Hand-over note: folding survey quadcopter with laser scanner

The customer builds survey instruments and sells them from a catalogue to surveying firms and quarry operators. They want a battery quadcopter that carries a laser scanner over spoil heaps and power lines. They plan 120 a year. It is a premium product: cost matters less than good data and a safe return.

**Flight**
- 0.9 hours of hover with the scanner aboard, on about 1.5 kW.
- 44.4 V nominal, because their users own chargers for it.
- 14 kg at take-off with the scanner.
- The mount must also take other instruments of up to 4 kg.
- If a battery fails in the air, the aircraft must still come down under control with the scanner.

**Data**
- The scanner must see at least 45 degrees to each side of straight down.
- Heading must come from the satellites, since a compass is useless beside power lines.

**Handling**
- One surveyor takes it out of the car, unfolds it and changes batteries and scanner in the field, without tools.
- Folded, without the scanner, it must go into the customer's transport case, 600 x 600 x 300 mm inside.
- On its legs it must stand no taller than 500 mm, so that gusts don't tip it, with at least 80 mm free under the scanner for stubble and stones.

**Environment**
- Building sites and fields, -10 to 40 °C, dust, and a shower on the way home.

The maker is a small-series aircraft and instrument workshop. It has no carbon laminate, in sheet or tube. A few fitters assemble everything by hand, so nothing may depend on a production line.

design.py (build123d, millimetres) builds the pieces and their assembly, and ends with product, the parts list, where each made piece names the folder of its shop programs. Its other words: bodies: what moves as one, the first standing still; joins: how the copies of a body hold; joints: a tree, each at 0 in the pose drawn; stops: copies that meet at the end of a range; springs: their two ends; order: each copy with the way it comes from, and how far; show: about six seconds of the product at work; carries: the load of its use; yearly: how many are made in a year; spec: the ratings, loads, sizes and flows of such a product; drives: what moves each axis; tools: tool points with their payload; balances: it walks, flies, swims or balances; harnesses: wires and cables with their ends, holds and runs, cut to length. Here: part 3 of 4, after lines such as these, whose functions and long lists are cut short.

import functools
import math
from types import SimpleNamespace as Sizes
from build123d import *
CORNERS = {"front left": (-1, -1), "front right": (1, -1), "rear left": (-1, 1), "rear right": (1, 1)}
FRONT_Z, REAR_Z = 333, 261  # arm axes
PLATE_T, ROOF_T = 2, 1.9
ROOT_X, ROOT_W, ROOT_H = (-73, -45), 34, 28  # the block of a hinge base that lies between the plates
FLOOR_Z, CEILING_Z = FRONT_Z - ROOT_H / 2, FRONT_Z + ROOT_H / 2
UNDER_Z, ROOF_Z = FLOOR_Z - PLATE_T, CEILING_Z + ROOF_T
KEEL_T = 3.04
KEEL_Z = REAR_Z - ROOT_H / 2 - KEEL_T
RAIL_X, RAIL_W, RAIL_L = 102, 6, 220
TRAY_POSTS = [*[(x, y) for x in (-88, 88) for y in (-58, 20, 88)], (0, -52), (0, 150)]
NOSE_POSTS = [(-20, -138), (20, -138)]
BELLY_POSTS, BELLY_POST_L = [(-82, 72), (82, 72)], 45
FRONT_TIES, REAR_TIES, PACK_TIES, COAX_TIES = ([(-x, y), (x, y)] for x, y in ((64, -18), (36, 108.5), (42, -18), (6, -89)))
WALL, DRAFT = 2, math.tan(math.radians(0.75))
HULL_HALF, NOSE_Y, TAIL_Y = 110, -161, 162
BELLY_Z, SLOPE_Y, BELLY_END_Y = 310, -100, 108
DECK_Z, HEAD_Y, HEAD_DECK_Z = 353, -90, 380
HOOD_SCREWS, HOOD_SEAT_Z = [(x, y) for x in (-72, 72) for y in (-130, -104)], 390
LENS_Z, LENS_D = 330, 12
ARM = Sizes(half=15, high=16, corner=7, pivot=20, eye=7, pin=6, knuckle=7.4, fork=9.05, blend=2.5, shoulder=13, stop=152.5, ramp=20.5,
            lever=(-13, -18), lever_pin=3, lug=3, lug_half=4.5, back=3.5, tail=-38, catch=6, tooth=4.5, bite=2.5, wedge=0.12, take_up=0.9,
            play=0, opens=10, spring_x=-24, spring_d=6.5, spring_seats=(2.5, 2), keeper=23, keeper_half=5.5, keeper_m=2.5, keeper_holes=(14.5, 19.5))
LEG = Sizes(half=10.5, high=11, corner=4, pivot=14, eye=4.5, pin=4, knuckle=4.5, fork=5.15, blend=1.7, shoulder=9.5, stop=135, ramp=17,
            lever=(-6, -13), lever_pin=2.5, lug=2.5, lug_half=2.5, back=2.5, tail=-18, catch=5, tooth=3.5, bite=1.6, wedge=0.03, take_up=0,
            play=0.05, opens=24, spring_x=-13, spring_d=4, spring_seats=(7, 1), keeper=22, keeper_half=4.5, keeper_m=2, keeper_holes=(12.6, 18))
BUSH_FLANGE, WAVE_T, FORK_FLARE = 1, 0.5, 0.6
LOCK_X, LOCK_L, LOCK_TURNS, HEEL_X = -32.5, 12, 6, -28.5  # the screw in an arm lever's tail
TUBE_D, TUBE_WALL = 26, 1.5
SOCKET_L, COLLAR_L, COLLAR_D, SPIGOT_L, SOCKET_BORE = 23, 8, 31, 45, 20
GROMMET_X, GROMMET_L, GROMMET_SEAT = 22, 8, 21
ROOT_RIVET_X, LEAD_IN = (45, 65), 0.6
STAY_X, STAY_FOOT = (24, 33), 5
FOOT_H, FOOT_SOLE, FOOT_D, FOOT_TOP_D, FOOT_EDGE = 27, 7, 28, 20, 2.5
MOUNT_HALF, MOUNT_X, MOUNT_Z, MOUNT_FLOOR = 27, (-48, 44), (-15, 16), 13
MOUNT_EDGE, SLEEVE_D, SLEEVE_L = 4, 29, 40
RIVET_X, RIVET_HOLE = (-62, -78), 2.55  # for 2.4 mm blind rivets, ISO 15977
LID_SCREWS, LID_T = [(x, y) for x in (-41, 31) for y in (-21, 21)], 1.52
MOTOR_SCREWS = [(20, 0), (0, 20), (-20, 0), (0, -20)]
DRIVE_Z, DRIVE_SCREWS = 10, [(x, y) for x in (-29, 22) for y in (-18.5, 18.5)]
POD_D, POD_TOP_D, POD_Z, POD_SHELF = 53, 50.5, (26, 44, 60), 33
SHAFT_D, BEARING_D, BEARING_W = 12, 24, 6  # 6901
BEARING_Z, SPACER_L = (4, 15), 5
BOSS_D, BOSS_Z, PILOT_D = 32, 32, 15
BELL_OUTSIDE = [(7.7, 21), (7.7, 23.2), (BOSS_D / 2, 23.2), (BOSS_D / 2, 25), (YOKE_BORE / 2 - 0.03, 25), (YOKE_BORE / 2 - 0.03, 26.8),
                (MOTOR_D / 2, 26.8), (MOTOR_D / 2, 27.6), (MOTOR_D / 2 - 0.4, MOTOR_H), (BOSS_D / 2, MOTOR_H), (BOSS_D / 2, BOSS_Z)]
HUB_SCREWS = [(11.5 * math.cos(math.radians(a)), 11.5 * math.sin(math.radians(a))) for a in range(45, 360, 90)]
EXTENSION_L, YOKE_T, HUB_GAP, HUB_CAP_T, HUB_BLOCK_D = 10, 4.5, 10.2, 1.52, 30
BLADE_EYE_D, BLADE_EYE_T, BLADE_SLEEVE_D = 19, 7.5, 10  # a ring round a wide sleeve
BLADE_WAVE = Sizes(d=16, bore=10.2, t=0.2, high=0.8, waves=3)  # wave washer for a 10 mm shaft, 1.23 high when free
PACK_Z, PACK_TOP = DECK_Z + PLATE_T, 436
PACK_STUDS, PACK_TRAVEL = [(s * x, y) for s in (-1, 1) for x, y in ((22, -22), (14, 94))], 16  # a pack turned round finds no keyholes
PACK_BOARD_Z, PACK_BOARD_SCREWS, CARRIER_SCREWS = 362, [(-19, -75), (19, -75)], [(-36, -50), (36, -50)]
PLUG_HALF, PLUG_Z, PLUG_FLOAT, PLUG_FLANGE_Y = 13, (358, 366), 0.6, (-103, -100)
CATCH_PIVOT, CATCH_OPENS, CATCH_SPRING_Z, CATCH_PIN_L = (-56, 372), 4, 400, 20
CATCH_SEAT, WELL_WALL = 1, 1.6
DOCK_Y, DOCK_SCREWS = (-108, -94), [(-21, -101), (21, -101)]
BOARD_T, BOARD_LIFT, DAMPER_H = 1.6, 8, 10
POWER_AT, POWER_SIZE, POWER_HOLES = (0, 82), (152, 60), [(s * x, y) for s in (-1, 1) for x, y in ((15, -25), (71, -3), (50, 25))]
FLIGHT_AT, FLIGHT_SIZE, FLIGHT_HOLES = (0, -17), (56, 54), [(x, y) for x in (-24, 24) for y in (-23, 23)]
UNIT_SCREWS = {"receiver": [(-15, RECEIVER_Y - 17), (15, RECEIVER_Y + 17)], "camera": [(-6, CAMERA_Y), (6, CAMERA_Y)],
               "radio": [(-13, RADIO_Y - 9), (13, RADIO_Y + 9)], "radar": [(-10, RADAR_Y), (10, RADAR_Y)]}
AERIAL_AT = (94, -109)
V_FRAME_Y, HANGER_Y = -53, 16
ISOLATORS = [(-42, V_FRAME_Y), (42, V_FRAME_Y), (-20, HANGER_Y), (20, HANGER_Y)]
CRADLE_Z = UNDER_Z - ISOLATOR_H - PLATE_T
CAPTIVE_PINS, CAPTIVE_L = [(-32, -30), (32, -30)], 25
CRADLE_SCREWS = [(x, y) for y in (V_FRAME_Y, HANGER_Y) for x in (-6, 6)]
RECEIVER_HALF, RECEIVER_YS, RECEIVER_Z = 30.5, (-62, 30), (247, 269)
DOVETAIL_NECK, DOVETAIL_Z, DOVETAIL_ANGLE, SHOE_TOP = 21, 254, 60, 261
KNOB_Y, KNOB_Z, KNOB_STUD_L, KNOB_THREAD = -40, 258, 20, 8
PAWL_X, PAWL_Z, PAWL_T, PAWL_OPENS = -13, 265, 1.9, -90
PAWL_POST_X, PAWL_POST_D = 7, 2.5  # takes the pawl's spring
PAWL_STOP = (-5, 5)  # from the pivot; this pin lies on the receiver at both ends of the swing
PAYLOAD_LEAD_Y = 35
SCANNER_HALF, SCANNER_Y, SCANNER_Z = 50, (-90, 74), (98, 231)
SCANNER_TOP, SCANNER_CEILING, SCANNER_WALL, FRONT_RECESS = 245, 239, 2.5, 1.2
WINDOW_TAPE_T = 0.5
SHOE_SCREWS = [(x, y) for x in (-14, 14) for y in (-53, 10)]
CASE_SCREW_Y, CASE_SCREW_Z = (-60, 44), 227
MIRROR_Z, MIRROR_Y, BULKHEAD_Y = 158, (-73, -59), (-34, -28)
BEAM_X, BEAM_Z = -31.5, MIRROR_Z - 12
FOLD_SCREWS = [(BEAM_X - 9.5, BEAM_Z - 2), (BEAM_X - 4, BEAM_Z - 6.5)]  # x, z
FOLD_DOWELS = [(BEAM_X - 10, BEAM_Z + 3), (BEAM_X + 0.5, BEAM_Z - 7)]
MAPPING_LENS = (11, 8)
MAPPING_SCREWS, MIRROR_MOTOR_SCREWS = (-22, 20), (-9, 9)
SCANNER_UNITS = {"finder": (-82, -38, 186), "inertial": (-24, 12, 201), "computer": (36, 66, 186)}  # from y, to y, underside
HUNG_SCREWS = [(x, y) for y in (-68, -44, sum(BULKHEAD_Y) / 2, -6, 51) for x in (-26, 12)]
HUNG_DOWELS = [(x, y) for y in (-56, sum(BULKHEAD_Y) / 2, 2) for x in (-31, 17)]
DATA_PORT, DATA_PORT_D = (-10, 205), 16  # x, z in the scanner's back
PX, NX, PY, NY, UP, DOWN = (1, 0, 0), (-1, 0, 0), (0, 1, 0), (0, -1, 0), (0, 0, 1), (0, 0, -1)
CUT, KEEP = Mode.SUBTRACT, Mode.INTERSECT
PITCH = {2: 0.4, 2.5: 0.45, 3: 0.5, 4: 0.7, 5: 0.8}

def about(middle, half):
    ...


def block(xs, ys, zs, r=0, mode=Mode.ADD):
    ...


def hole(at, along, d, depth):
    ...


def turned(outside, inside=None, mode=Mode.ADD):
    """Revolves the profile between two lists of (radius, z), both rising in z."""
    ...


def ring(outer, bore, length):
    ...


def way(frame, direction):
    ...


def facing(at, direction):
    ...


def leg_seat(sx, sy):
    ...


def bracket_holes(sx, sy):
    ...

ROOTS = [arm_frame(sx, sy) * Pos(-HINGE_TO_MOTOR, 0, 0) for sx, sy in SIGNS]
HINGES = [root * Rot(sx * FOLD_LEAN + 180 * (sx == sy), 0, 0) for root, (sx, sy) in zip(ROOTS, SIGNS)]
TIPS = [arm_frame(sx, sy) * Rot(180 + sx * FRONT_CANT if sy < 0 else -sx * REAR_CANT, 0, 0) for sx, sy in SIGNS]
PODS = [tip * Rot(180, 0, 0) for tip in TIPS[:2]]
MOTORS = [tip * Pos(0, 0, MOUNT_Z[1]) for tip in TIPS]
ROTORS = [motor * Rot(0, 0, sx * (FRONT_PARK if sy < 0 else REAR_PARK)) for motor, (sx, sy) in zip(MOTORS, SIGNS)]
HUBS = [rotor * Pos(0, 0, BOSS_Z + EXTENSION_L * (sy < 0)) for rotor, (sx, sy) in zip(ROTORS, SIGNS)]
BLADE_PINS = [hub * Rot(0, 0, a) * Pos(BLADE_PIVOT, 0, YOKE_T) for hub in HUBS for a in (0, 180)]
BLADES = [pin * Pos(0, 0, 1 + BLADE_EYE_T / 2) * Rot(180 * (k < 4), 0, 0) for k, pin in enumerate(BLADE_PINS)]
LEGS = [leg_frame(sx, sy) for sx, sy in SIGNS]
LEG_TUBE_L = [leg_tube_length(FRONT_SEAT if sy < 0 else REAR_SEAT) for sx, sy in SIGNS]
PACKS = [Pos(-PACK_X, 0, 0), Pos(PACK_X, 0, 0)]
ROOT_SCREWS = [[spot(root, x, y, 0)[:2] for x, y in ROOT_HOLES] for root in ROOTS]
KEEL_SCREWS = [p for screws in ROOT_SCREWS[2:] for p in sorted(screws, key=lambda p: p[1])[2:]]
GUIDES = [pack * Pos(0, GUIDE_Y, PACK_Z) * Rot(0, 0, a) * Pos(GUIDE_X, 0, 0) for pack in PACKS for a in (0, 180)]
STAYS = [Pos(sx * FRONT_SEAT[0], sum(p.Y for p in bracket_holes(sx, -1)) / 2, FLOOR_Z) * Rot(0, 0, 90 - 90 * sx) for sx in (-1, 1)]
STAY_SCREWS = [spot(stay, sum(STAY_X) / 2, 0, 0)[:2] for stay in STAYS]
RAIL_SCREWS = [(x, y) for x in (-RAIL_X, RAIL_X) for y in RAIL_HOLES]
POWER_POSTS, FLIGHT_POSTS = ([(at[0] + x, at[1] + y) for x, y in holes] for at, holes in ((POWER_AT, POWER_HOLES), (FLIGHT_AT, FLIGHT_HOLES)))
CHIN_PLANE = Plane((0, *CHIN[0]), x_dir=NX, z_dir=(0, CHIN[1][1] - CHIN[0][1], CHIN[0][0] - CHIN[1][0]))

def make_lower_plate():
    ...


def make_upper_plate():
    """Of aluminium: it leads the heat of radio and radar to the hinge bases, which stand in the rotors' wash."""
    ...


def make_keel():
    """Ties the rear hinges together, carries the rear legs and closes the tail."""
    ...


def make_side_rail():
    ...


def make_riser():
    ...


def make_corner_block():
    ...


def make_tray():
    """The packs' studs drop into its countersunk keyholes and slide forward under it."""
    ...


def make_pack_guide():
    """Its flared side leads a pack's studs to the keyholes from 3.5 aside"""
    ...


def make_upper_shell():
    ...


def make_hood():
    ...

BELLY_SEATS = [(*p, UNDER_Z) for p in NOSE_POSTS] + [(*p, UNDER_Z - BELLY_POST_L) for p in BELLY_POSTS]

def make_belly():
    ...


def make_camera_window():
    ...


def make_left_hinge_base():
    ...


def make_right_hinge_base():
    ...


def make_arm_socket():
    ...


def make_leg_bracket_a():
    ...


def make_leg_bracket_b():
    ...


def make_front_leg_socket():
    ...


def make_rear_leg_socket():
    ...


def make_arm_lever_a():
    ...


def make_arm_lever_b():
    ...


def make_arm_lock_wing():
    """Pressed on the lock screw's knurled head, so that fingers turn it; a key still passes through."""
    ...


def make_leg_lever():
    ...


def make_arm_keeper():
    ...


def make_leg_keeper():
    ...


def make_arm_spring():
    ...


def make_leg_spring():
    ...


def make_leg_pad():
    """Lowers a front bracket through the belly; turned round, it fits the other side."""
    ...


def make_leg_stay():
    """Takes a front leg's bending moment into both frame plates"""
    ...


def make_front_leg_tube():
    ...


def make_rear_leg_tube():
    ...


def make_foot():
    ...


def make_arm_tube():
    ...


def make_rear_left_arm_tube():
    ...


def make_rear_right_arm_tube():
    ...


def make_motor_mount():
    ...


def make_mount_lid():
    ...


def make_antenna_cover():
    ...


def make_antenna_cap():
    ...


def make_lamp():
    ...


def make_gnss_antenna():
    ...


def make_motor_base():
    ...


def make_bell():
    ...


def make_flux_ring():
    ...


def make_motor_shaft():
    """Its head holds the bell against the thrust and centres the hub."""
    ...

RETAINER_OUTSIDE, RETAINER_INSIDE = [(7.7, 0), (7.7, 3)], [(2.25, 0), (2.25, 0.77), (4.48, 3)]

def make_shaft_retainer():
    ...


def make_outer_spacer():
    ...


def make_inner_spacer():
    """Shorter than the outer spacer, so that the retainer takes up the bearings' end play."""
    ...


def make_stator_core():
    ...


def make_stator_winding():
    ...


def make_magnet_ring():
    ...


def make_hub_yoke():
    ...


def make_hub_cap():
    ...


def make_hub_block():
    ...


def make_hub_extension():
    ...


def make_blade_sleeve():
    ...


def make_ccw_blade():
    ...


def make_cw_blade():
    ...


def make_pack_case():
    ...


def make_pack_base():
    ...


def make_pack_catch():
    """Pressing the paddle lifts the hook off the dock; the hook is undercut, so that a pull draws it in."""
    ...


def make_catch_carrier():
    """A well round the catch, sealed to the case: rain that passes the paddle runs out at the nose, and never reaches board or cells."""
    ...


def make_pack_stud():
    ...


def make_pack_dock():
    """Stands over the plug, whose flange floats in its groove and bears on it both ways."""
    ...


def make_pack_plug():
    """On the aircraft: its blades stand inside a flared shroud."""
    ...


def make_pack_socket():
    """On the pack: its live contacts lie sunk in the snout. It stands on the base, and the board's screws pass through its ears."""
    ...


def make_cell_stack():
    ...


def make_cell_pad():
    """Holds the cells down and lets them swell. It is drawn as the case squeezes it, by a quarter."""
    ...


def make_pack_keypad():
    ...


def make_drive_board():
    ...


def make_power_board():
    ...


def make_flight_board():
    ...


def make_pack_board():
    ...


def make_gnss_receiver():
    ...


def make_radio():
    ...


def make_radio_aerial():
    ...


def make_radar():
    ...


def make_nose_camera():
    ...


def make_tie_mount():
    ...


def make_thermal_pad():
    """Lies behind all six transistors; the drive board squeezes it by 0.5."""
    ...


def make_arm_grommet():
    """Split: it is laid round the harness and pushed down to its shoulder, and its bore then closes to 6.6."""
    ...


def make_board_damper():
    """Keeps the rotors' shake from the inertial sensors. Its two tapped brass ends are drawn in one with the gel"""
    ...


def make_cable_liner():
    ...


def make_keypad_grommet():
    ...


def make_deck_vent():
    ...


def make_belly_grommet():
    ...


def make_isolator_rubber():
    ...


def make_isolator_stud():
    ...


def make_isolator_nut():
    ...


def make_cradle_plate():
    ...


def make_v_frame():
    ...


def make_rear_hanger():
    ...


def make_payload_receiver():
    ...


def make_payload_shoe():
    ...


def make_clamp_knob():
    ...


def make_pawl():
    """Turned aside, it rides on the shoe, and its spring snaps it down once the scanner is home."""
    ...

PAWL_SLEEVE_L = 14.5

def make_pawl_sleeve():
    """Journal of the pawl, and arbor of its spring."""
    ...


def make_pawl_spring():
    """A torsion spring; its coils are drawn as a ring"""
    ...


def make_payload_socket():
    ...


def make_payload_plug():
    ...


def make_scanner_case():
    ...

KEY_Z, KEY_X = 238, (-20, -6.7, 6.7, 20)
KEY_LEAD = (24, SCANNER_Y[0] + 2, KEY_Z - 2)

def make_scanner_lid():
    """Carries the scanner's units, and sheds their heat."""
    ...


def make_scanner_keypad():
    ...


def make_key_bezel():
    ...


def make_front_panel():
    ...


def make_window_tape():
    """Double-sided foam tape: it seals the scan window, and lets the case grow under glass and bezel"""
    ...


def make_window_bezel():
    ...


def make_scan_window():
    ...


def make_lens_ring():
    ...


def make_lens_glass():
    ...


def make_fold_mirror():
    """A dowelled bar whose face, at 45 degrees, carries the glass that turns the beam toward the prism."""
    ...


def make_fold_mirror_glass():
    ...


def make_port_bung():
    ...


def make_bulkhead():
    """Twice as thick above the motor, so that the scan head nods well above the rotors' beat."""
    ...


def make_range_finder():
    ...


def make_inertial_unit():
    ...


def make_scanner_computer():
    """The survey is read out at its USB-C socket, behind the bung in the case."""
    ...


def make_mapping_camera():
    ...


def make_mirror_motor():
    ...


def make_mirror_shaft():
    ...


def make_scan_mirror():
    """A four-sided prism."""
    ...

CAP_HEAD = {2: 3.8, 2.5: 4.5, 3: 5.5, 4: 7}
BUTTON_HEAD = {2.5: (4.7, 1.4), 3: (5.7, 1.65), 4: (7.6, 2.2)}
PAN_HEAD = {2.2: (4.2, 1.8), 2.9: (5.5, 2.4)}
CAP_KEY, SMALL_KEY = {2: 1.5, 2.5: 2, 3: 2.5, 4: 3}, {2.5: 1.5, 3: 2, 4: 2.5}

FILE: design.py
def standard(name):
    """A screw or dowel by its designation."""
    kind, size = name.split()
    d, length = map(float, size.lstrip("M").split("x"))
    r = d / 2
    shank = [(0.76 * r, -length), (r, 0.24 * r - length)]
    with BuildPart() as part:
        if kind == "ISO2338":
            turned([(0.8 * r, 0), (r, 0.2 * r), (r, length - 0.2 * r), (0.8 * r, length)])
        elif kind == "TAPPING":
            head, high = PAN_HEAD[d]
            turned([(0.2 * r, -length), (r, 0.8 * d - length), (r, 0), (head / 2, 0), (head / 2, high, high / 2)])
            block(about(0, r), (-0.3, 0.3), (high / 2, high), mode=CUT)
            block((-0.3, 0.3), about(0, r), (high / 2, high), mode=CUT)
        else:
            if kind == "ISO4762":
                head, key = [(r, 0), (CAP_HEAD[d] / 2, 0), (CAP_HEAD[d] / 2, 0.9 * d), (CAP_HEAD[d] / 2 - 0.1 * d, d)], CAP_KEY[d]
            elif kind == "ISO7380":
                wide, high = BUTTON_HEAD[d]
                head, key = [(r, 0), (wide / 2, 0), (wide / 2, 0.2 * high), (0.38 * wide, 0.72 * high, d / 2), (0.22 * wide, high)], SMALL_KEY[d]
            elif kind == "ISO10642":
                head, key = [(r, -0.62 * d), (1.12 * d, 0)], SMALL_KEY[d]
            else:
                head, key = [(r, 0)], r
            turned(shank + head)
            with BuildSketch(Plane.XY.offset(head[-1][1])):
                RegularPolygon(key / 2, 6, major_radius=False)
            extrude(amount=-0.4 * d, mode=CUT)
    return part.part


def standoff(length):
    with BuildPart() as part:
        with BuildSketch():
            RegularPolygon(2.75, 6, major_radius=False)
            Circle(1.5, mode=CUT)
        extrude(amount=length)
    return part.part


def make_pivot_bush():
    with BuildPart() as bush:
        turned([(3.8, -7), (4, -6.4), (4, 0), (6, 0), (6, BUSH_FLANGE)], [(3.02, -7), (3.02, BUSH_FLANGE, 0.6)])
    return bush.part


def make_rivet():
    grip = SLEEVE_D / 2 - TUBE_D / 2 + TUBE_WALL + 0.05
    with BuildPart() as rivet:
        turned([(1.3, -grip - 2.4), (1.75, -grip - 0.6), (1.2, -grip), (1.2, 0), (2.5, 0), (2.5, 0.35), (1, 1)])
        hole((0, 0, 1), DOWN, 1.5, 0.7)
    return rivet.part


def make_bearing_inner_ring():
    return ring(15.8, SHAFT_D, BEARING_W)


def make_bearing_outer_ring():
    return ring(BEARING_D, 16.4, BEARING_W)


def make_blade_washer():
    return ring(BLADE_EYE_D, BLADE_SLEEVE_D + 0.2, 1)


def make_blade_spring_washer():
    """Its crests press on the upper thrust washer and on the hub cap."""
    w, angles = BLADE_WAVE, [math.radians(a) for a in range(0, 360, 10)]
    rise = (w.high - w.t) / 2
    rims = [Edge.make_spline([(d / 2 * math.cos(a), d / 2 * math.sin(a), rise * (1 + math.cos(w.waves * a))) for a in angles], periodic=True)
            for d in (w.bore, w.d)]
    with BuildPart() as washer:
        extrude(Face.make_surface_from_curves(*rims), amount=w.t, dir=UP)
    return washer.part


def make_arm_spring_washer():
    return ring(12, 6.4, WAVE_T)


def make_leg_spring_washer():
    return ring(9, 4.3, WAVE_T)


def make_captive_washer():
    return ring(12, 3.2, 1)


def make_leg_pivot():
    r, length = LEG.pin / 2, 2 * LEG.high
    with BuildPart() as pin:
        turned([(r - 0.2, 0), (r, 0.6), (r, length - 0.6), (r - 0.2, length)])
    return pin.part


def make_catch_pin():
    with BuildPart() as pin:
        turned([(1.2, 0), (1.5, 0.6), (1.5, CATCH_PIN_L - 0.6), (1.2, CATCH_PIN_L)], [(0.9, 0), (0.9, CATCH_PIN_L)])
        block(about(0, 0.18), (-2, 0), (0, CATCH_PIN_L), mode=CUT)
    return pin.part


def make_pack_insert():
    with BuildPart() as insert:
        turned([(2, -4), (2, 0)], [(1.5, -4), (1.5, 0)])
    return insert.part


def make_frame_standoff():
    return standoff(ROOT_H)


def make_belly_standoff():
    return standoff(BELLY_POST_L)


def make_board_standoff():
    return standoff(BOARD_LIFT)


def make_captive_pin():
    return standoff(CAPTIVE_L)


# ---------------------------------------------------------------- where each copy sits, and on which body
ARM_BODIES, ARM_LATCHES, ARM_LOCKS, ROTOR_BODIES, LEG_BODIES, LEG_LATCHES = (
    [f"{corner} {what}" for corner in CORNERS] for what in ("arm", "arm latch", "arm lock", "rotor", "leg", "leg latch"))
BLADE_BODIES = [f"{corner} blade {n}" for corner in CORNERS for n in (1, 2)]
PACK_BODIES, CATCHES, KNOBS = ([f"{side} {what}" for side in ("left", "right")] for what in ("pack", "pack catch", "knob"))
AIRFRAME = ["airframe"] * 4
BOARD_Z = FLOOR_Z + BOARD_LIFT
NOSE_FACE = NOSE_Y + 1.15
SCANNER_FRONT = Plane.XZ.offset(-SCANNER_Y[0]).location
RECEIVER_FRONT = Plane.XZ.offset(-RECEIVER_YS[0]).location
PAWL = RECEIVER_FRONT * Pos(PAWL_X, PAWL_Z, 0)
MIRROR_MOTOR = Plane.XZ.offset(-BULKHEAD_Y[0]).location * Pos(0, MIRROR_Z, 0)
KNOB_TIPS = [facing((s[0] * (DOVETAIL_NECK - 1), KNOB_Y, KNOB_Z), s) for s in (NX, PX)]
OVER = Rot(180, 0, 0)


def on(bodies, frames, *places):
    return [(body, frame * place) for body, frame in zip(bodies, frames) for place in places or [Location()]]


def at(points, z, direction=UP, body="airframe"):
    return [(body, Pos(*tuple(p)[:2], z) * Rot(180 * (direction == DOWN), 0, 0)) for p in points]


def one(body="airframe", *places):
    return on([body], [Location()], *places)


def pick(places, *which):
    return [places[k] for k in which]


def keeper_screws(h):
    return [facing((x, h.lever[1] - h.lug + h.keeper_m, 0), NY) for x in h.keeper_holes]


def on_knuckle(h, lift=0):
    return Pos(0, h.pivot, h.knuckle + lift), Pos(0, h.pivot, -h.knuckle - lift) * OVER


def spring_seat(h):
    return facing((h.spring_x, h.spring_seats[0] - h.half, 0), NY)


CATCH_SPRING = facing((0, CATCH_PIVOT[0] + 2 - CATCH_SEAT, CATCH_SPRING_Z), PY)
HUB_TOP = YOKE_T + HUB_GAP + HUB_CAP_T
PLACES = {
    "Lower plate": at([(0, 0)], UNDER_Z),
    "Upper plate": at([(0, 0)], CEILING_Z),
    "Keel": at([(0, 0)], KEEL_Z),
    "Side rail": at([(-RAIL_X, 0), (RAIL_X, 0)], FLOOR_Z),
    "Riser": on(AIRFRAME, ROOTS[2:], Pos(0, 0, ROOT_H / 2)),
    "Corner block": on(AIRFRAME, ROOTS[2:], Pos(0, 0, FLOOR_Z - REAR_Z)),
    "Tray": at([(0, 0)], DECK_Z),
    "Pack guide": one("airframe", *GUIDES),
    "Upper shell": one(),
    "Deck vent": at([(0, 0)], DECK_Z),
    "Hood": one(),
    "Belly": one(),
    "Camera window": one("airframe", facing((0, NOSE_FACE, LENS_Z), NY)),
    "Frame standoff": at(TRAY_POSTS + NOSE_POSTS, FLOOR_Z),
    "Belly standoff": at(BELLY_POSTS, UNDER_Z, DOWN),
    "Board standoff": at(POWER_POSTS, FLOOR_Z),
    "Board damper": at(FLIGHT_POSTS, FLOOR_Z),
    "Lower hinge screw": at(ROOT_SCREWS[0] + ROOT_SCREWS[1], UNDER_Z, DOWN),
    "Upper hinge screw": at(ROOT_SCREWS[0] + ROOT_SCREWS[1] + STAY_SCREWS, ROOF_Z),
    "Corner bolt": at(ROOT_SCREWS[2] + ROOT_SCREWS[3], ROOF_Z),
    "Keel screw": at(KEEL_SCREWS, KEEL_Z, DOWN),
    "Lower plate screw": at(RAIL_SCREWS + TRAY_POSTS + UNIT_SCREWS["receiver"] + UNIT_SCREWS["camera"], UNDER_Z, DOWN),
    "Post screw": at(BELLY_POSTS + CAPTIVE_PINS, FLOOR_Z),
    "Upper plate screw": at(RAIL_SCREWS + NOSE_POSTS, ROOF_Z),
    "Radio screw": at(UNIT_SCREWS["radio"] + UNIT_SCREWS["radar"], CEILING_Z, DOWN),
    "Standoff screw": at(POWER_POSTS, UNDER_Z, DOWN),
    "Damper screw": at(FLIGHT_POSTS, UNDER_Z, DOWN),
    "Board screw": at(POWER_POSTS, BOARD_Z + BOARD_T) + at(FLIGHT_POSTS, FLOOR_Z + DAMPER_H + BOARD_T),
    "Belly screw": [place for seat in BELLY_SEATS for place in at([seat], seat[2] - WALL, DOWN)],
    "Tray screw": at(TRAY_POSTS, PACK_Z),
    "Hood screw": at(HOOD_SCREWS, HOOD_SEAT_Z - WALL, DOWN),
    # avionics
    "Power board": at([POWER_AT], BOARD_Z),
    "Flight board": at([FLIGHT_AT], FLOOR_Z + DAMPER_H),
    "GNSS receiver": one(),
    "Radio": one(),
    "Radio aerial": at([(-AERIAL_AT[0], AERIAL_AT[1]), AERIAL_AT], ROOF_Z),
    "Radar": one(),
    "Nose camera": one(),
    "Tie mount": at(FRONT_TIES, FLOOR_Z) + at(REAR_TIES, UNDER_Z, DOWN) + at(PACK_TIES, FLOOR_Z) + at(COAX_TIES, FLOOR_Z + 14),
    "Belly grommet": at([(0, PAYLOAD_LEAD_Y)], BELLY_Z + 0.6),
    "Pack dock": on(AIRFRAME, PACKS),
    "Pack plug": on(AIRFRAME, PACKS),
    "Dock screw": on(AIRFRAME, PACKS, *(Pos(x, y, CEILING_Z) * OVER for x, y in DOCK_SCREWS)),
    # arms
    "Left hinge base": pick(on(AIRFRAME, HINGES), 0, 2),
    "Right hinge base": pick(on(AIRFRAME, HINGES), 1, 3),
    "Arm pivot": on(AIRFRAME, HINGES, Pos(0, ARM.pivot, -ARM.high)),
    "Cable liner": on(AIRFRAME, HINGES, facing((ROOT_X[0] - 1, 0, 0), PX)),
    "Arm spring washer": on(AIRFRAME, HINGES, *on_knuckle(ARM, BUSH_FLANGE)),
    "Arm lever A": pick(on(ARM_LATCHES, HINGES), 0, 3),
    "Arm lever B": pick(on(ARM_LATCHES, HINGES), 1, 2),
    "Arm lever pin": on(ARM_LATCHES, HINGES, Pos(*ARM.lever, -9)),
    "Arm lock screw": on(ARM_LOCKS, HINGES, facing((LOCK_X, -ARM.half - LOCK_L, 0), NY)),
    "Arm lock wing": on(ARM_LOCKS, HINGES, facing((LOCK_X, -ARM.half - LOCK_L, 0), NY)),
    "Arm spring": on(AIRFRAME, HINGES, spring_seat(ARM)) + on(PACK_BODIES, PACKS, CATCH_SPRING),
    "Arm socket": on(ARM_BODIES, HINGES),
    "Pivot bush": on(ARM_BODIES, HINGES, *on_knuckle(ARM)),
    "Arm keeper": on(ARM_BODIES, HINGES),
    "Arm keeper screw": on(ARM_BODIES, HINGES, *keeper_screws(ARM)),
    "Arm grommet": on(ARM_BODIES, HINGES, facing((GROMMET_X, 0, 0), PX)),
    "Arm tube": on(ARM_BODIES, TIPS)[:2],
    "Rear left arm tube": on(ARM_BODIES, TIPS)[2:3],
    "Rear right arm tube": on(ARM_BODIES, TIPS)[3:],
    "Root rivet": on(ARM_BODIES, HINGES, *(facing((x, 0, s[2] * TUBE_D / 2), s) for s in (UP, DOWN) for x in ROOT_RIVET_X)),
    "Motor mount": on(ARM_BODIES, TIPS),
    "Rivet": on(ARM_BODIES, TIPS, *(facing((x, s[1] * SLEEVE_D / 2, 0), s) for s in (PY, NY) for x in RIVET_X)),
    "Thermal pad": on(ARM_BODIES, TIPS),
    "Drive board": on(ARM_BODIES, TIPS, Pos(0, 0, DRIVE_Z) * OVER),
    "Drive screw": on(ARM_BODIES, TIPS, *(Pos(x, y, DRIVE_Z - BOARD_T) * OVER for x, y in DRIVE_SCREWS)),
    "Lamp": on(ARM_BODIES, TIPS, facing((MOUNT_X[1], 0, 0), PX)),
    "Antenna cover": on(ARM_BODIES, PODS),
    "Antenna cap": on(ARM_BODIES, PODS),
    "GNSS antenna": on(ARM_BODIES, PODS, Pos(0, 0, POD_SHELF)),
    "Mount lid": on(ARM_BODIES, TIPS, Pos(0, 0, MOUNT_Z[0]) * OVER)[2:],
    "Lid screw": on(ARM_BODIES, TIPS, *(Pos(x, y, MOUNT_Z[0] - LID_T) * OVER for x, y in LID_SCREWS)),
    # motors
    "Motor base": on(ARM_BODIES, MOTORS),
    "Motor screw": on(ARM_BODIES, TIPS, *(Pos(x, y, MOUNT_FLOOR) * OVER for x, y in MOTOR_SCREWS)),
    "Stator core": on(ARM_BODIES, MOTORS),
    "Stator winding": on(ARM_BODIES, MOTORS),
    "Bearing outer ring": on(ARM_BODIES, MOTORS, *(Pos(0, 0, z) for z in BEARING_Z)),
    "Outer spacer": on(ARM_BODIES, MOTORS, *(Pos(0, 0, z - SPACER_L) for z in BEARING_Z)),
    "Bearing inner ring": on(ROTOR_BODIES, ROTORS, *(Pos(0, 0, z) for z in BEARING_Z)),
    "Inner spacer": on(ROTOR_BODIES, ROTORS, Pos(0, 0, BEARING_Z[1] - SPACER_L)),
    "Bell": on(ROTOR_BODIES, ROTORS),
    "Flux ring": on(ROTOR_BODIES, ROTORS, Pos(0, 0, BELL_OUTSIDE[5][1]) * OVER),
    "Magnet ring": on(ROTOR_BODIES, ROTORS),
    "Motor shaft": on(ROTOR_BODIES, ROTORS),
    "Shaft retainer": on(ROTOR_BODIES, ROTORS, Pos(0, 0, BEARING_Z[0]) * OVER),
    "Retainer screw": on(ROTOR_BODIES, ROTORS, Pos(0, 0, BEARING_Z[0] - RETAINER_OUTSIDE[1][1]) * OVER),
    # propellers
    "Hub extension": on(ROTOR_BODIES, ROTORS[:2], Pos(0, 0, BOSS_Z)),
    "Hub yoke": on(ROTOR_BODIES, HUBS),
    "Hub block": on(ROTOR_BODIES, HUBS, Pos(0, 0, YOKE_T + HUB_GAP) * OVER),
    "Hub cap": on(ROTOR_BODIES, HUBS, Pos(0, 0, YOKE_T + HUB_GAP)),
    "Front hub screw": on(ROTOR_BODIES, HUBS[:2], *(Pos(x, y, HUB_TOP) for x, y in HUB_SCREWS)),
    "Rear hub screw": on(ROTOR_BODIES[2:], HUBS[2:], *(Pos(x, y, HUB_TOP) for x, y in HUB_SCREWS)),

    "Blade sleeve": on([body for body in ROTOR_BODIES for _ in (1, 2)], BLADE_PINS),
    "Blade washer": on([body for body in ROTOR_BODIES for _ in (1, 2)], BLADE_PINS, Location(), Pos(0, 0, 1 + BLADE_EYE_T)),
    "Blade spring washer": on([body for body in ROTOR_BODIES for _ in (1, 2)], BLADE_PINS, Pos(0, 0, 2 + BLADE_EYE_T)),
    "Blade screw": on([body for body in ROTOR_BODIES for _ in (1, 2)], BLADE_PINS, Pos(0, 0, HUB_GAP + HUB_CAP_T)),
    "CCW blade": pick(on(BLADE_BODIES, BLADES), 0, 1, 6, 7),
    "CW blade": pick(on(BLADE_BODIES, BLADES), 2, 3, 4, 5),
    # legs
    "Leg pad": one("airframe", *(Pos(leg_seat(sx, -1)) * Rot(0, 0, 90 - 90 * sx) for sx in (-1, 1))),
    "Leg stay": one("airframe", *STAYS),
    "Leg bracket A": pick(on(AIRFRAME, LEGS), 0, 3),
    "Leg bracket B": pick(on(AIRFRAME, LEGS), 1, 2),
    "Front bracket screw": at(bracket_holes(-1, -1) + bracket_holes(1, -1), FLOOR_Z + STAY_FOOT),
    "Rear bracket screw": at(bracket_holes(-1, 1) + bracket_holes(1, 1), KEEL_Z + KEEL_T),
    "Leg pivot": on(AIRFRAME, LEGS, Pos(0, LEG.pivot, -LEG.high)),
    "Leg spring washer": on(AIRFRAME, LEGS, *on_knuckle(LEG)),
    "Leg lever": on(LEG_LATCHES, LEGS),
    "Leg lever pin": on(LEG_LATCHES, LEGS, Pos(*LEG.lever, -6)),
    "Leg spring": on(AIRFRAME, LEGS, spring_seat(LEG)),
    "Front leg socket": on(LEG_BODIES, LEGS)[:2],
    "Rear leg socket": on(LEG_BODIES, LEGS)[2:],
    "Leg keeper": on(LEG_BODIES, LEGS),
    "Leg keeper screw": on(LEG_BODIES, LEGS, *keeper_screws(LEG)),
    "Front leg tube": on(LEG_BODIES, LEGS, facing((SOCKET_L, 0, 0), PX))[:2],
    "Rear leg tube": on(LEG_BODIES, LEGS, facing((SOCKET_L, 0, 0), PX))[2:],
    "Foot": on(LEG_BODIES, [leg * facing((SOCKET_L + tube + FOOT_SOLE, 0, 0), NX) for leg, tube in zip(LEGS, LEG_TUBE_L)]),
    # packs
    "Pack base": on(PACK_BODIES, PACKS),
    "Pack case": on(PACK_BODIES, PACKS),
    "Cell stack": on(PACK_BODIES, PACKS),
    "Cell pad": on(PACK_BODIES, PACKS),
    "Pack board": on(PACK_BODIES, PACKS, Pos(0, 0, PACK_BOARD_Z)),
    "Pack socket": on(PACK_BODIES, PACKS),
    "Pack keypad": on(PACK_BODIES, PACKS),
    "Pack board screw": on(PACK_BODIES, PACKS, *(Pos(x, y, PLUG_Z[1]) for x, y in PACK_BOARD_SCREWS)),
    "Catch carrier": on(PACK_BODIES, PACKS),
    "Carrier screw": on(PACK_BODIES, PACKS, *(Pos(x, y, PACK_BOARD_Z + BOARD_T + 9.5) for x, y in CARRIER_SCREWS)),
    "Pack catch": on(CATCHES, PACKS),
    "Catch pin": on(PACK_BODIES, PACKS, facing((-CATCH_PIN_L / 2, *CATCH_PIVOT), PX)),
    "Pack insert": on(PACK_BODIES, PACKS, *(Pos(x, y, PACK_Z) * OVER for x, y in PACK_STUDS)),
    "Pack stud": on(PACK_BODIES, PACKS, *(Pos(x, y, PACK_Z) for x, y in PACK_STUDS)),
    # payload mount
    "Isolator rubber": at(ISOLATORS, CRADLE_Z + PLATE_T),
    "Isolator stud": at(ISOLATORS, CRADLE_Z + PLATE_T),
    "Isolator nut": at(ISOLATORS, CRADLE_Z + PLATE_T),
    "Isolator screw": at(ISOLATORS, FLOOR_Z),
    "Captive pin": at(CAPTIVE_PINS, UNDER_Z, DOWN),
    "Captive washer": at(CAPTIVE_PINS, UNDER_Z - CAPTIVE_L, DOWN),
    "Captive screw": at(CAPTIVE_PINS, UNDER_Z - CAPTIVE_L - 1, DOWN),
    "Cradle plate": at([(0, 0)], CRADLE_Z),
    "V frame": at([(0, V_FRAME_Y)], 0),
    "Rear hanger": at([(0, HANGER_Y)], 0),
    "Cradle screw": at(CRADLE_SCREWS, RECEIVER_Z[1] + 3),
    "Payload receiver": one(),
    "Payload socket": one(),
    "Socket screw": one("airframe", *(facing((x, RECEIVER_YS[1] + 3, PAWL_Z), PY) for x in (-12, 12))),
    "Clamp knob": on(KNOBS, KNOB_TIPS),
    "Knob stud": on(KNOBS, KNOB_TIPS, Pos(0, 0, KNOB_STUD_L)),
    "Pawl": one("pawl", PAWL),
    "Pawl sleeve": one("airframe", PAWL),
    "Pawl spring": one("airframe", PAWL),
    "Pawl spring post": one("airframe", RECEIVER_FRONT * Pos(PAWL_POST_X, PAWL_Z, -4.5)),
    "Pawl screw": one("airframe", PAWL * Pos(0, 0, PAWL_SLEEVE_L)),
    "Pawl stop": one("pawl", PAWL * Pos(*PAWL_STOP, PAWL_T) * OVER),
    # scanner
    "Payload shoe": one("scanner"),
    "Payload plug": one("scanner"),
    "Shoe screw": at(SHOE_SCREWS, SCANNER_TOP + 6.5, UP, "scanner"),
    "Scanner lid": one("scanner"),
    "Scanner case": one("scanner"),
    "Case screw": one("scanner", *(facing((s[0] * SCANNER_HALF, y, CASE_SCREW_Z), s) for s in (NX, PX) for y in CASE_SCREW_Y)),
    "Scanner keypad": one("scanner", SCANNER_FRONT * Pos(0, KEY_Z, -2)),
    "Key bezel": one("scanner", SCANNER_FRONT * Pos(0, KEY_Z, -1)),
    "Front panel": one("scanner", SCANNER_FRONT * Pos(0, 204, -FRONT_RECESS)),
    "Window tape": one("scanner", CHIN_PLANE.location),
    "Window bezel": one("scanner", CHIN_PLANE.offset(WINDOW_TAPE_T).location),
    "Scan window": one("scanner", CHIN_PLANE.offset(WINDOW_TAPE_T).location),
    "Lens ring": at([MAPPING_LENS], SCANNER_Z[0], UP, "scanner"),
    "Lens glass": at([MAPPING_LENS], SCANNER_Z[0], UP, "scanner"),
    "Keypad grommet": one("scanner", facing(KEY_LEAD, PY)),
    "Bulkhead": one("scanner"),
    "Fold mirror": one("scanner"),
    "Fold mirror glass": one("scanner", Pos(BEAM_X, sum(MIRROR_Y) / 2, BEAM_Z) * Rot(0, 45, 0)),
    "Fold mirror dowel": one("scanner", *(facing((x, BULKHEAD_Y[1], z), NY) for x, z in FOLD_DOWELS)),
    "Unit dowel": at(HUNG_DOWELS, SCANNER_TOP, DOWN, "scanner"),
    "Port bung": one("scanner", facing((DATA_PORT[0], SCANNER_Y[1] - 0.2, DATA_PORT[1]), PY)),
    "Fold mirror screw": one("scanner", *(facing((x, BULKHEAD_Y[1], z), PY) for x, z in FOLD_SCREWS)),
    "Range finder": one("scanner"),
    "Inertial unit": one("scanner"),
    "Scanner computer": one("scanner"),
    "Unit screw": at(HUNG_SCREWS, SCANNER_TOP, UP, "scanner"),
    "Mapping camera": one("scanner"),
    "Camera screw": one("scanner", *(MIRROR_MOTOR * Pos(x, 0, 0) for x in MAPPING_SCREWS)),
    "Mirror motor": one("scanner", MIRROR_MOTOR),
    "Mirror motor screw": one("scanner", *(facing((x, BULKHEAD_Y[1], MIRROR_Z), PY) for x in MIRROR_MOTOR_SCREWS)),
    "Mirror shaft": one("mirror", MIRROR_MOTOR),
    "Scan mirror": one("mirror", MIRROR_MOTOR * Pos(0, 0, BULKHEAD_Y[0] - MIRROR_Y[1])),
    "Mirror set screw": one("mirror", facing((8, sum(MIRROR_Y) / 2, MIRROR_Z), PX)),
}
# Machine screws and studs go in with medium thread locker, and the arms' lock screws have a nylon patch; both are left undrawn
STANDARD = {
    "Lower hinge screw": "ISO7380 M4x10", "Upper hinge screw": "ISO7380 M4x10", "Keel screw": "ISO7380 M4x10", "Motor screw": "ISO7380 M4x10",
    "Corner bolt": "ISO4762 M4x80", "Lower plate screw": "ISO7380 M3x8", "Post screw": "ISO7380 M3x8", "Upper plate screw": "ISO7380 M3x8",
    "Radio screw": "ISO7380 M3x8", "Captive screw": "ISO7380 M3x8", "Pawl screw": "ISO7380 M3x20", "Standoff screw": "ISO7380 M3x6",
    "Board screw": "ISO7380 M3x5", "Belly screw": "ISO7380 M3x10", "Tray screw": "ISO10642 M3x16", "Hood screw": "TAPPING 2.9x9.5",
    "Dock screw": "TAPPING 2.9x9.5", "Arm pivot": "ISO2338 6x32", "Arm lever pin": "ISO2338 3x18",
    "Arm keeper screw": "ISO4762 M2.5x8", "Socket screw": "ISO4762 M2.5x8", "Drive screw": "ISO7380 M2.5x6", "Lid screw": "ISO7380 M2.5x6",
    "Case screw": "ISO7380 M2.5x6", "Retainer screw": "ISO10642 M4x10", "Front hub screw": "ISO7380 M3x35", "Rear hub screw": "ISO7380 M3x25",
    "Blade screw": "ISO7380 M4x16", "Front bracket screw": "ISO7380 M4x30", "Rear bracket screw": "ISO10642 M4x12",
    "Leg lever pin": "ISO2338 2.5x12", "Leg keeper screw": "ISO4762 M2x8", "Pack board screw": "TAPPING 2.2x9.5", "Carrier screw": "TAPPING 2.2x16",
    "Isolator screw": "ISO7380 M4x6", "Cradle screw": "ISO7380 M3x8", "Pawl stop": "ISO2338 2x6", "Shoe screw": "ISO4762 M4x12",
    "Unit screw": "ISO10642 M3x12", "Mirror motor screw": "ISO10642 M3x12", "Camera screw": "ISO4762 M3x12", "Mirror set screw": "ISO4026 M3x6",
    "Fold mirror screw": "ISO4762 M3x12", "Knob stud": "ISO4026 M5x20", "Arm lock screw": f"ISO4762 M4x{LOCK_L}", "Damper screw": "ISO7380 M3x5",
    "Pawl spring post": "ISO2338 2.5x20", "Unit dowel": "ISO2338 2.5x10", "Fold mirror dowel": "ISO2338 2.5x10",
}


def copies(name, shape=None):
    shape = shape or standard(STANDARD[name])
    return [place * shape for _, place in PLACES[name]]


if __name__ == "__main__":
    assembly = Compound(children=[
        *copies("Lower plate", make_lower_plate()),  # Lower plate
        *copies("Upper plate", make_upper_plate()),  # Upper plate
        *copies("Keel", make_keel()),  # Keel
        *copies("Side rail", make_side_rail()),  # Side rail
        *copies("Riser", make_riser()),  # Riser
        *copies("Corner block", make_corner_block()),  # Corner block
        *copies("Tray", make_tray()),  # Tray
        *copies("Pack guide", make_pack_guide()),  # Pack guide
        *copies("Upper shell", make_upper_shell()),  # Upper shell
        *copies("Deck vent", make_deck_vent()),  # Deck vent
        *copies("Hood", make_hood()),  # Hood
        *copies("Belly", make_belly()),  # Belly
        *copies("Camera window", make_camera_window()),  # Camera window
        *copies("Frame standoff", make_frame_standoff()),  # Frame standoff
        *copies("Belly standoff", make_belly_standoff()),  # Belly standoff
        *copies("Board standoff", make_board_standoff()),  # Board standoff
        *copies("Board damper", make_board_damper()),  # Board damper
        *copies("Lower hinge screw"),  # Lower hinge screw
        *copies("Upper hinge screw"),  # Upper hinge screw
        *copies("Corner bolt"),  # Corner bolt
        *copies("Keel screw"),  # Keel screw
        *copies("Lower plate screw"),  # Lower plate screw
        *copies("Post screw"),  # Post screw
        *copies("Upper plate screw"),  # Upper plate screw
        *copies("Radio screw"),  # Radio screw
        *copies("Standoff screw"),  # Standoff screw
        *copies("Damper screw"),  # Damper screw
        *copies("Board screw"),  # Board screw
        *copies("Belly screw"),  # Belly screw
        *copies("Tray screw"),  # Tray screw
        *copies("Hood screw"),  # Hood screw
        *copies("Power board", make_power_board()),  # Power board
        *copies("Flight board", make_flight_board()),  # Flight board
        *copies("GNSS receiver", make_gnss_receiver()),  # GNSS receiver
        *copies("Radio", make_radio()),  # Radio
        *copies("Radio aerial", make_radio_aerial()),  # Radio aerial
        *copies("Radar", make_radar()),  # Radar
        *copies("Nose camera", make_nose_camera()),  # Nose camera
        *copies("Tie mount", make_tie_mount()),  # Tie mount
        *copies("Belly grommet", make_belly_grommet()),  # Belly grommet
        *copies("Pack dock", make_pack_dock()),  # Pack dock
        *copies("Pack socket", make_pack_socket()),  # Pack socket
        *copies("Dock screw"),  # Dock screw
        *copies("Left hinge base", make_left_hinge_base()),  # Left hinge base
        *copies("Right hinge base", make_right_hinge_base()),  # Right hinge base
        *copies("Arm pivot"),  # Arm pivot
        *copies("Cable liner", make_cable_liner()),  # Cable liner
        *copies("Arm spring washer", make_arm_spring_washer()),  # Arm spring washer
        *copies("Arm lever A", make_arm_lever_a()),  # Arm lever A
        *copies("Arm lever B", make_arm_lever_b()),  # Arm lever B
        *copies("Arm lever pin"),  # Arm lever pin
        *copies("Arm lock screw"),  # Arm lock screw
        *copies("Arm lock wing", make_arm_lock_wing()),  # Arm lock wing
        *copies("Arm spring", make_arm_spring()),  # Arm spring
        *copies("Arm socket", make_arm_socket()),  # Arm socket
        *copies("Pivot bush", make_pivot_bush()),  # Pivot bush
        *copies("Arm keeper", make_arm_keeper()),  # Arm keeper
        *copies("Arm keeper screw"),  # Arm keeper screw
        *copies("Arm grommet", make_arm_grommet()),  # Arm grommet
        *copies("Arm tube", make_arm_tube()),  # Arm tube
        *copies("Rear left arm tube", make_rear_left_arm_tube()),  # Rear left arm tube
        *copies("Rear right arm tube", make_rear_right_arm_tube()),  # Rear right arm tube
        *copies("Root rivet", make_rivet()),  # Root rivet
        *copies("Motor mount", make_motor_mount()),  # Motor mount
        *copies("Rivet", make_rivet()),  # Rivet
        *copies("Thermal pad", make_thermal_pad()),  # Thermal pad
        *copies("Drive board", make_drive_board()),  # Drive board
        *copies("Drive screw"),  # Drive screw
        *copies("Lamp", make_lamp()),  # Lamp
        *copies("Antenna cover", make_antenna_cover()),  # Antenna cover
        *copies("Antenna cap", make_antenna_cap()),  # Antenna cap
        *copies("GNSS antenna", make_gnss_antenna()),  # GNSS antenna
        *copies("Mount lid", make_mount_lid()),  # Mount lid
        *copies("Lid screw"),  # Lid screw
        *copies("Motor base", make_motor_base()),  # Motor base
        *copies("Motor screw"),  # Motor screw
        *copies("Stator core", make_stator_core()),  # Stator core
        *copies("Stator winding", make_stator_winding()),  # Stator winding
        *copies("Bearing outer ring", make_bearing_outer_ring()),  # Bearing outer ring
        *copies("Outer spacer", make_outer_spacer()),  # Outer spacer
        *copies("Bearing inner ring", make_bearing_inner_ring()),  # Bearing inner ring
        *copies("Inner spacer", make_inner_spacer()),  # Inner spacer
        *copies("Bell", make_bell()),  # Bell
        *copies("Flux ring", make_flux_ring()),  # Flux ring
        *copies("Magnet ring", make_magnet_ring()),  # Magnet ring
        *copies("Motor shaft", make_motor_shaft()),  # Motor shaft
        *copies("Shaft retainer", make_shaft_retainer()),  # Shaft retainer
        *copies("Retainer screw"),  # Retainer screw
        *copies("Hub extension", make_hub_extension()),  # Hub extension
        *copies("Hub yoke", make_hub_yoke()),  # Hub yoke
        *copies("Hub block", make_hub_block()),  # Hub block
        *copies("Hub cap", make_hub_cap()),  # Hub cap
        *copies("Front hub screw"),  # Front hub screw
        *copies("Rear hub screw"),  # Rear hub screw
        *copies("Blade sleeve", make_blade_sleeve()),  # Blade sleeve
        *copies("Blade washer", make_blade_washer()),  # Blade washer
        *copies("Blade spring washer", make_blade_spring_washer()),  # Blade spring washer
        *copies("Blade screw"),  # Blade screw
        *copies("CCW blade", make_ccw_blade()),  # CCW blade
        *copies("CW blade", make_cw_blade()),  # CW blade
        *copies("Leg pad", make_leg_pad()),  # Leg pad
        *copies("Leg stay", make_leg_stay()),  # Leg stay
        *copies("Leg bracket A", make_leg_bracket_a()),  # Leg bracket A
        *copies("Leg bracket B", make_leg_bracket_b()),  # Leg bracket B
        *copies("Front bracket screw"),  # Front bracket screw
        *copies("Rear bracket screw"),  # Rear bracket screw
        *copies("Leg pivot", make_leg_pivot()),  # Leg pivot
        *copies("Leg spring washer", make_leg_spring_washer()),  # Leg spring washer
        *copies("Leg lever", make_leg_lever()),  # Leg lever
        *copies("Leg lever pin"),  # Leg lever pin
        *copies("Leg spring", make_leg_spring()),  # Leg spring
        *copies("Front leg socket", make_front_leg_socket()),  # Front leg socket
        *copies("Rear leg socket", make_rear_leg_socket()),  # Rear leg socket
        *copies("Leg keeper", make_leg_keeper()),  # Leg keeper
        *copies("Leg keeper screw"),  # Leg keeper screw
        *copies("Front leg tube", make_front_leg_tube()),  # Front leg tube
        *copies("Rear leg tube", make_rear_leg_tube()),  # Rear leg tube
        *copies("Foot", make_foot()),  # Foot
        *copies("Pack base", make_pack_base()),  # Pack base
        *copies("Pack case", make_pack_case()),  # Pack case
        *copies("Cell stack", make_cell_stack()),  # Cell stack
        *copies("Cell pad", make_cell_pad()),  # Cell pad
        *copies("Pack board", make_pack_board()),  # Pack board
        *copies("Pack plug", make_pack_plug()),  # Pack plug
        *copies("Pack keypad", make_pack_keypad()),  # Pack keypad
        *copies("Pack board screw"),  # Pack board screw
        *copies("Catch carrier", make_catch_carrier()),  # Catch carrier
        *copies("Carrier screw"),  # Carrier screw
        *copies("Pack catch", make_pack_catch()),  # Pack catch
        *copies("Catch pin", make_catch_pin()),  # Catch pin
        *copies("Pack insert", make_pack_insert()),  # Pack insert
        *copies("Pack stud", make_pack_stud()),  # Pack stud
        *copies("Isolator rubber", make_isolator_rubber()),  # Isolator rubber
        *copies("Isolator stud", make_isolator_stud()),  # Isolator stud
        *copies("Isolator nut", make_isolator_nut()),  # Isolator nut
        *copies("Isolator screw"),  # Isolator screw
        *copies("Captive pin", make_captive_pin()),  # Captive pin
        *copies("Captive washer", make_captive_washer()),  # Captive washer
        *copies("Captive screw"),  # Captive screw
        *copies("Cradle plate", make_cradle_plate()),  # Cradle plate
        *copies("V frame", make_v_frame()),  # V frame
        *copies("Rear hanger", make_rear_hanger()),  # Rear hanger
        *copies("Cradle screw"),  # Cradle screw
        *copies("Payload receiver", make_payload_receiver()),  # Payload receiver
        *copies("Payload socket", make_payload_socket()),  # Payload socket
        *copies("Socket screw"),  # Socket screw
        *copies("Clamp knob", make_clamp_knob()),  # Clamp knob
        *copies("Knob stud"),  # Knob stud
        *copies("Pawl", make_pawl()),  # Pawl
        *copies("Pawl sleeve", make_pawl_sleeve()),  # Pawl sleeve
        *copies("Pawl spring", make_pawl_spring()),  # Pawl spring
        *copies("Pawl spring post"),  # Pawl spring post
        *copies("Pawl screw"),  # Pawl screw
        *copies("Pawl stop"),  # Pawl stop
        *copies("Payload shoe", make_payload_shoe()),  # Payload shoe
        *copies("Payload plug", make_payload_plug()),  # Payload plug
        *copies("Shoe screw"),  # Shoe screw
        *copies("Scanner lid", make_scanner_lid()),  # Scanner lid
        *copies("Scanner case", make_scanner_case()),  # Scanner case
        *copies("Case screw"),  # Case screw
        *copies("Scanner keypad", make_scanner_keypad()),  # Scanner keypad
        *copies("Key bezel", make_key_bezel()),  # Key bezel
        *copies("Front panel", make_front_panel()),  # Front panel
        *copies("Window tape", make_window_tape()),  # Window tape
        *copies("Window bezel", make_window_bezel()),  # Window bezel
        *copies("Scan window", make_scan_window()),  # Scan window
        *copies("Lens ring", make_lens_ring()),  # Lens ring
        *copies("Lens glass", make_lens_glass()),  # Lens glass
        *copies("Keypad grommet", make_keypad_grommet()),  # Keypad grommet
        *copies("Bulkhead", make_bulkhead()),  # Bulkhead
        *copies("Fold mirror", make_fold_mirror()),  # Fold mirror
        *copies("Fold mirror glass", make_fold_mirror_glass()),  # Fold mirror glass
        *copies("Fold mirror dowel"),  # Fold mirror dowel
        *copies("Unit dowel"),  # Unit dowel
        *copies("Port bung", make_port_bung()),  # Port bung
        *copies("Fold mirror screw"),  # Fold mirror screw
        *copies("Range finder", make_range_finder()),  # Range finder
        *copies("Inertial unit", make_inertial_unit()),  # Inertial unit
        *copies("Scanner computer", make_scanner_computer()),  # Scanner computer
        *copies("Unit screw"),  # Unit screw
        *copies("Mapping camera", make_mapping_camera()),  # Mapping camera
        *copies("Camera screw"),  # Camera screw
        *copies("Mirror motor", make_mirror_motor()),  # Mirror motor
        *copies("Mirror motor screw"),  # Mirror motor screw
        *copies("Mirror shaft", make_mirror_shaft()),  # Mirror shaft
        *copies("Scan mirror", make_scan_mirror()),  # Scan mirror
        *copies("Mirror set screw"),  # Mirror set screw
    ])


# ---------------------------------------------------------------- product
def made(material, finish, *names, **more):
    return {name: {"folder": name.lower().replace(" ", "_"), "material": material, "finish": finish, **more} for name in names}


def bought(name, material, finish, grams, **more):
    return {"bought": name, "material": material, "finish": finish, "grams": grams, **more}


def threads(m, starts, along, depth, male=False):
    return [{"male": male, "d": m, "pitch": PITCH[m], "from": p, "to": tuple(Vector(p) + Vector(along) * depth)} for p in starts]


def spacer(length):
    return bought(f"aluminium hexagon spacer M3 x {length}, tapped through", "aluminium", "black anodised aluminium", round(0.055 * length, 1),
                  threads=threads(3, [(0, 0, 0)], UP, length))


def seated(unit, z):
    return threads(3, [(x, y, z) for x, y in UNIT_SCREWS[unit]], UP, 7)


def hung(unit):
    y0, y1, _ = SCANNER_UNITS[unit]
    return threads(3, [(x, y, SCANNER_CEILING) for x, y in HUNG_SCREWS if y0 < y < y1], DOWN, 8)


def every(name, k=0, of=1):
    """The copies of a piece, or the k-th of so many equal shares of them."""
    count = len(PLACES[name]) // of
    return [f"{name}-{k * count + n + 1}" for n in range(count)]


def by_body(bodies, *names):
    """The copy of one of these pieces on each of the bodies."""
    return [f"{name}-{n + 1}" for body in bodies for name in names for n, (own, _) in enumerate(PLACES[name]) if own == body]


def place_of(copy):
    name, _, n = copy.rpartition("-")
    return PLACES[name][int(n) - 1][1]


def joined(how, first, second):
    """Joins each copy of the first piece to its copy of the second."""
    first, second = (every(x) if isinstance(x, str) else x for x in (first, second))
    return [[copy, second[n * len(second) // len(first)], how] for n, copy in enumerate(first)]


def put(what, direction=UP, travel=60, frame=Location()):
    return [{"put": every(what) if isinstance(what, str) else what, "from": way(frame, direction), "travel": travel}]


def fit(name, k=0, of=1, direction=UP, travel=40):
    """Brings copies in along an axis of their own; those that come the same way share a step."""
    steps = {}
    for copy in every(name, k, of):
        steps.setdefault(tuple(round(v, 5) + 0.0 for v in way(place_of(copy), direction)), []).append(copy)
    return [{"put": names, "from": source, "travel": travel} for source, names in steps.items()]


def group(name, steps, direction=UP, travel=80, frame=Location()):
    return [{"group": name, "steps": steps}, *put(["@" + name], direction, travel, frame)]


BASES = ["Left hinge base-1", "Right hinge base-1", "Left hinge base-2", "Right hinge base-2"]
BRACKETS = ["Leg bracket A-1", "Leg bracket B-1", "Leg bracket B-2", "Leg bracket A-2"]
ARM_LEVERS = by_body(ARM_LATCHES, "Arm lever A", "Arm lever B")
ARM_TUBES = by_body(ARM_BODIES, "Arm tube", "Rear left arm tube", "Rear right arm tube")
LEG_SOCKETS = by_body(LEG_BODIES, "Front leg socket", "Rear leg socket")
LEG_TUBES = by_body(LEG_BODIES, "Front leg tube", "Rear leg tube")
BLADE_COPIES = by_body(BLADE_BODIES, "CCW blade", "CW blade")

BLACK, GREEN, GREY = (f"{colour} anodised aluminium" for colour in ("#17181a", "#4fb264", "#98999b"))
PAINTED, CARBON, SHELL = "#17181a paint", "#1d1e20 plastic", "#252628 plastic"
STATOR = "wound outrunner motor stator 78 x 10, resin-coated winding, 36 slots, 100 KV, 48 V 1400 W"
ISOLATOR = "silicone vibration isolator 16 x 20, M4 stud and tapped hole"
MIRROR_DRIVE = "brushless scanner motor 30 x 23 with encoder and driver, 12 V 6 W"
PIECES = {
    **made("phenolic laminate", CARBON, "Lower plate", "Tray", "Cradle plate", "Arm tube", "Rear left arm tube", "Rear right arm tube"),
    **made("aluminium 7075-T6", BLACK, "Keel", "Left hinge base", "Right hinge base", "Arm socket", "Leg bracket A", "Leg bracket B",
           "Front leg socket", "Rear leg socket", "Hub yoke", "Hub cap", "Bell"),
    **made("aluminium 7075-T6", GREEN, "Arm lever A", "Arm lever B"),
    **made("aluminium 7075-T6", "aluminium", "Leg lever"),
    **made("aluminium 6061-T6", BLACK, "Side rail", "Riser", "Corner block", "Motor mount", "Mount lid", "Motor base", "Hub extension", "Leg pad",
           "Leg stay", "V frame", "Rear hanger", "Lens ring", "Clamp knob", "Upper plate", "Fold mirror",
           "Front leg tube", "Rear leg tube"),
    **made("aluminium 6061-T6", "aluminium", "Hub block", "Outer spacer", "Payload receiver", "Payload shoe", "Bulkhead"),
    **made("aluminium 6061-T6", GREY, "Scanner lid"),
    **made("aluminium 6061-T6", GREEN, "Window bezel"),
    **made("stainless steel 303", "stainless steel", "Arm keeper", "Leg keeper", "Motor shaft", "Shaft retainer", "Inner spacer", "Blade sleeve",
           "Pawl sleeve"),
    **made("stainless steel 303", "stainless steel", "Pack stud", threads=threads(3, [(0, 0, 0.9)], UP, 3.1, True)),
    **made("stainless steel 304", "stainless steel", "Pawl", "Arm spring", "Leg spring"),
    **made("stainless spring steel 301", "stainless steel", "Pawl spring"),
    **made("mild steel S235", PAINTED, "Flux ring"),
    **made("PC-ABS", SHELL, "Upper shell", "Belly"),
    **made("PC-ABS", "#4fb264 plastic", "Hood"),
    **made("PC-ABS V0", SHELL, "Pack case", "Pack base"),
    **made("PC-ABS", "#e6e6e6 plastic", "Scanner case"),
    **made("PA6-GF30", "#303134 plastic", "CCW blade", "CW blade"),
    **made("PA12", PAINTED, "Antenna cover", "Antenna cap"),
    **made("PA12", "black plastic", "Catch carrier", "Pack dock", "Pack guide", "Arm lock wing"),
    **made("PA12", "#ededed plastic", "Pack catch"),
    **made("rubber EPDM", "black rubber", "Foot"),
    **made("foam", "black rubber", "Window tape"),
    **made("FR4", "green plastic", "Power board", "Flight board", "Drive board", "Pack board"),
    **made("acrylic", "clear", "Camera window"),
    **made("acrylic", "#101010 plastic", "Front panel", "Key bezel"),
    **{name: {"bought": size, "finish": "stainless steel" if name.startswith(("Pawl", "Case", "Unit", "Knob")) or size.startswith("ISO2338") else "blackened steel"}
       for name, size in STANDARD.items()},
    # The bearings are ordered as 6901-2RS, with a rubber seal on each side
    "Bearing inner ring": {"bought": "BEARING 6901"},
    "Bearing outer ring": {"bought": "BEARING 6901"},
    "Blade spring washer": bought("wave spring washer 10 x 16 x 0.2, for 10 mm shaft, 30 N", "spring steel", "bright steel", 0.19, flexible=True),
    # The hinges' wave washers fill their gaps of 0.65; they are drawn flat
    "Arm spring washer": {"bought": "DIN137 M6"},
    "Leg spring washer": {"bought": "DIN137 M4"},
    "Pack insert": {"bought": "INSERT M3x4"},
    "Frame standoff": spacer(ROOT_H),
    "Belly standoff": spacer(BELLY_POST_L),
    "Board standoff": spacer(BOARD_LIFT),
    "Board damper": bought("silicone gel bobbin mount 7.5 x 10, tapped M3 at both ends", "silicone", "#3a3b3d plastic", 1,
                           threads=threads(3, [(0, 0, 0)], UP, 3.6) + threads(3, [(0, 0, DAMPER_H)], DOWN, 3.6)),
    "Captive pin": spacer(CAPTIVE_L),
    "Catch pin": bought("slotted spring pin ISO 8752 3 x 20, heavy duty, 6.32 kN", "spring steel", "oiled spring steel", 0.66, flexible=True),
    "Leg pivot": bought("hardened dowel pin ISO 8734 4 m6 x 22, stainless C1", "hardened stainless steel", "stainless steel", 2.1),
    "Captive washer": bought("penny washer 3.2 x 12 x 1", "stainless steel", "blackened steel", 0.8),
    "Blade washer": bought("PTFE thrust washer 10.2 x 19 x 1", "PTFE", "black plastic", 0.4),
    "Pivot bush": bought("flanged composite bush 6 x 8 x 8, flange 12", "mild steel strip with sintered bronze and PTFE lining", "tin-plated steel", 1.8),
    **dict.fromkeys(("Rivet", "Root rivet"), bought("blind rivet 2.4 x 6, dome, black aluminium", "aluminium AlMg3.5", BLACK, 0.2, set=True)),
    "Stator core": bought(STATOR, "electrical steel", "steel", 88),
    "Stator winding": bought(STATOR, "copper", "copper", 62),
    "Magnet ring": bought("outrunner rotor magnet set N45SH, 42 poles, 82.8 x 78.8 x 11", "NdFeB", "nickel", 35),
    "Thermal pad": bought("thermal gap pad 3.5 mm, 6 W/mK, self-adhesive", "silicone", "#8fa3b8 plastic", 5),
    "Lamp": bought("LED navigation lamp 15 mm, 12 V 0.5 W", "PC", "#d9d9d4 plastic", 3),
    "GNSS antenna": bought("multi-band GNSS helix antenna 43 x 23, U.FL", "FR4", "#c9b27a plastic", 18),
    "GNSS receiver": bought("dual-antenna RTK receiver module, 5 V 1.5 W", "aluminium", "aluminium", 40, threads=seated("receiver", FLOOR_Z)),
    "Radio": bought("video and data radio module 2.4 GHz, 12 V 6 W", "aluminium", "dark grey paint", 35, threads=seated("radio", ROOF_Z)),
    "Radio aerial": bought("2.4 GHz stub antenna, self-adhesive foot, with lead", "ABS", "black plastic", 3),
    "Radar": bought("77 GHz obstacle radar module, 80 m, 12 V 2 W", "PBT", "black plastic", 55, threads=seated("radar", ROOF_Z)),
    "Nose camera": bought("pilot camera module 22 x 22, 5 V 1 W", "aluminium", "black plastic", 14, threads=seated("camera", FLOOR_Z)),
    "Tie mount": bought("self-adhesive cable tie mount 10 x 12", "PA6", "white plastic", 0.3),
    "Arm grommet": bought("split sealing grommet for a 21 mm bore, 8 long, hole 7.5", "rubber", "black rubber", 3),
    "Cable liner": bought("nylon cable bush for a 20 mm hole, bore 18, 38 long", "PA6", "black plastic", 2.4),
    "Keypad grommet": bought("sleeve grommet 5.8 x 4 x 3.5", "rubber", "black rubber", 0.06),
    "Deck vent": bought("self-adhesive pressure vent membrane 19 mm", "PET", "black plastic", 0.1),  # PTFE on a PET backing that bears the adhesive
    "Belly grommet": bought("grommet 12 x 9 for a 2 mm panel", "rubber", "black rubber", 0.4),
    "Pack socket": bought("blind-mate battery connector, board socket with screw ears, 2 power and 2 signal poles, 60 V 60 A", "PA6-GF30", "black plastic", 9),
    "Pack plug": bought("blind-mate battery connector, floating shrouded plug, 2 power and 2 signal poles, 60 V 60 A", "PA6-GF30", "black plastic", 9),
    "Cell stack": bought("lithium-ion pouch cell module 12S, 44.4 V 16 Ah, with thermistor, and heater film with a 60 C cut-out",
                         "lithium cell", "aluminium", 2600),
    "Cell pad": bought("self-adhesive foam pad 128 x 48 x 10", "foam", "black rubber", 6),
    "Pack keypad": bought("membrane power switch with four charge LEDs, 3.3 V", "PET", "dark grey plastic", 2),
    "Isolator rubber": bought(ISOLATOR, "silicone", "#3a3b3d plastic", 3),
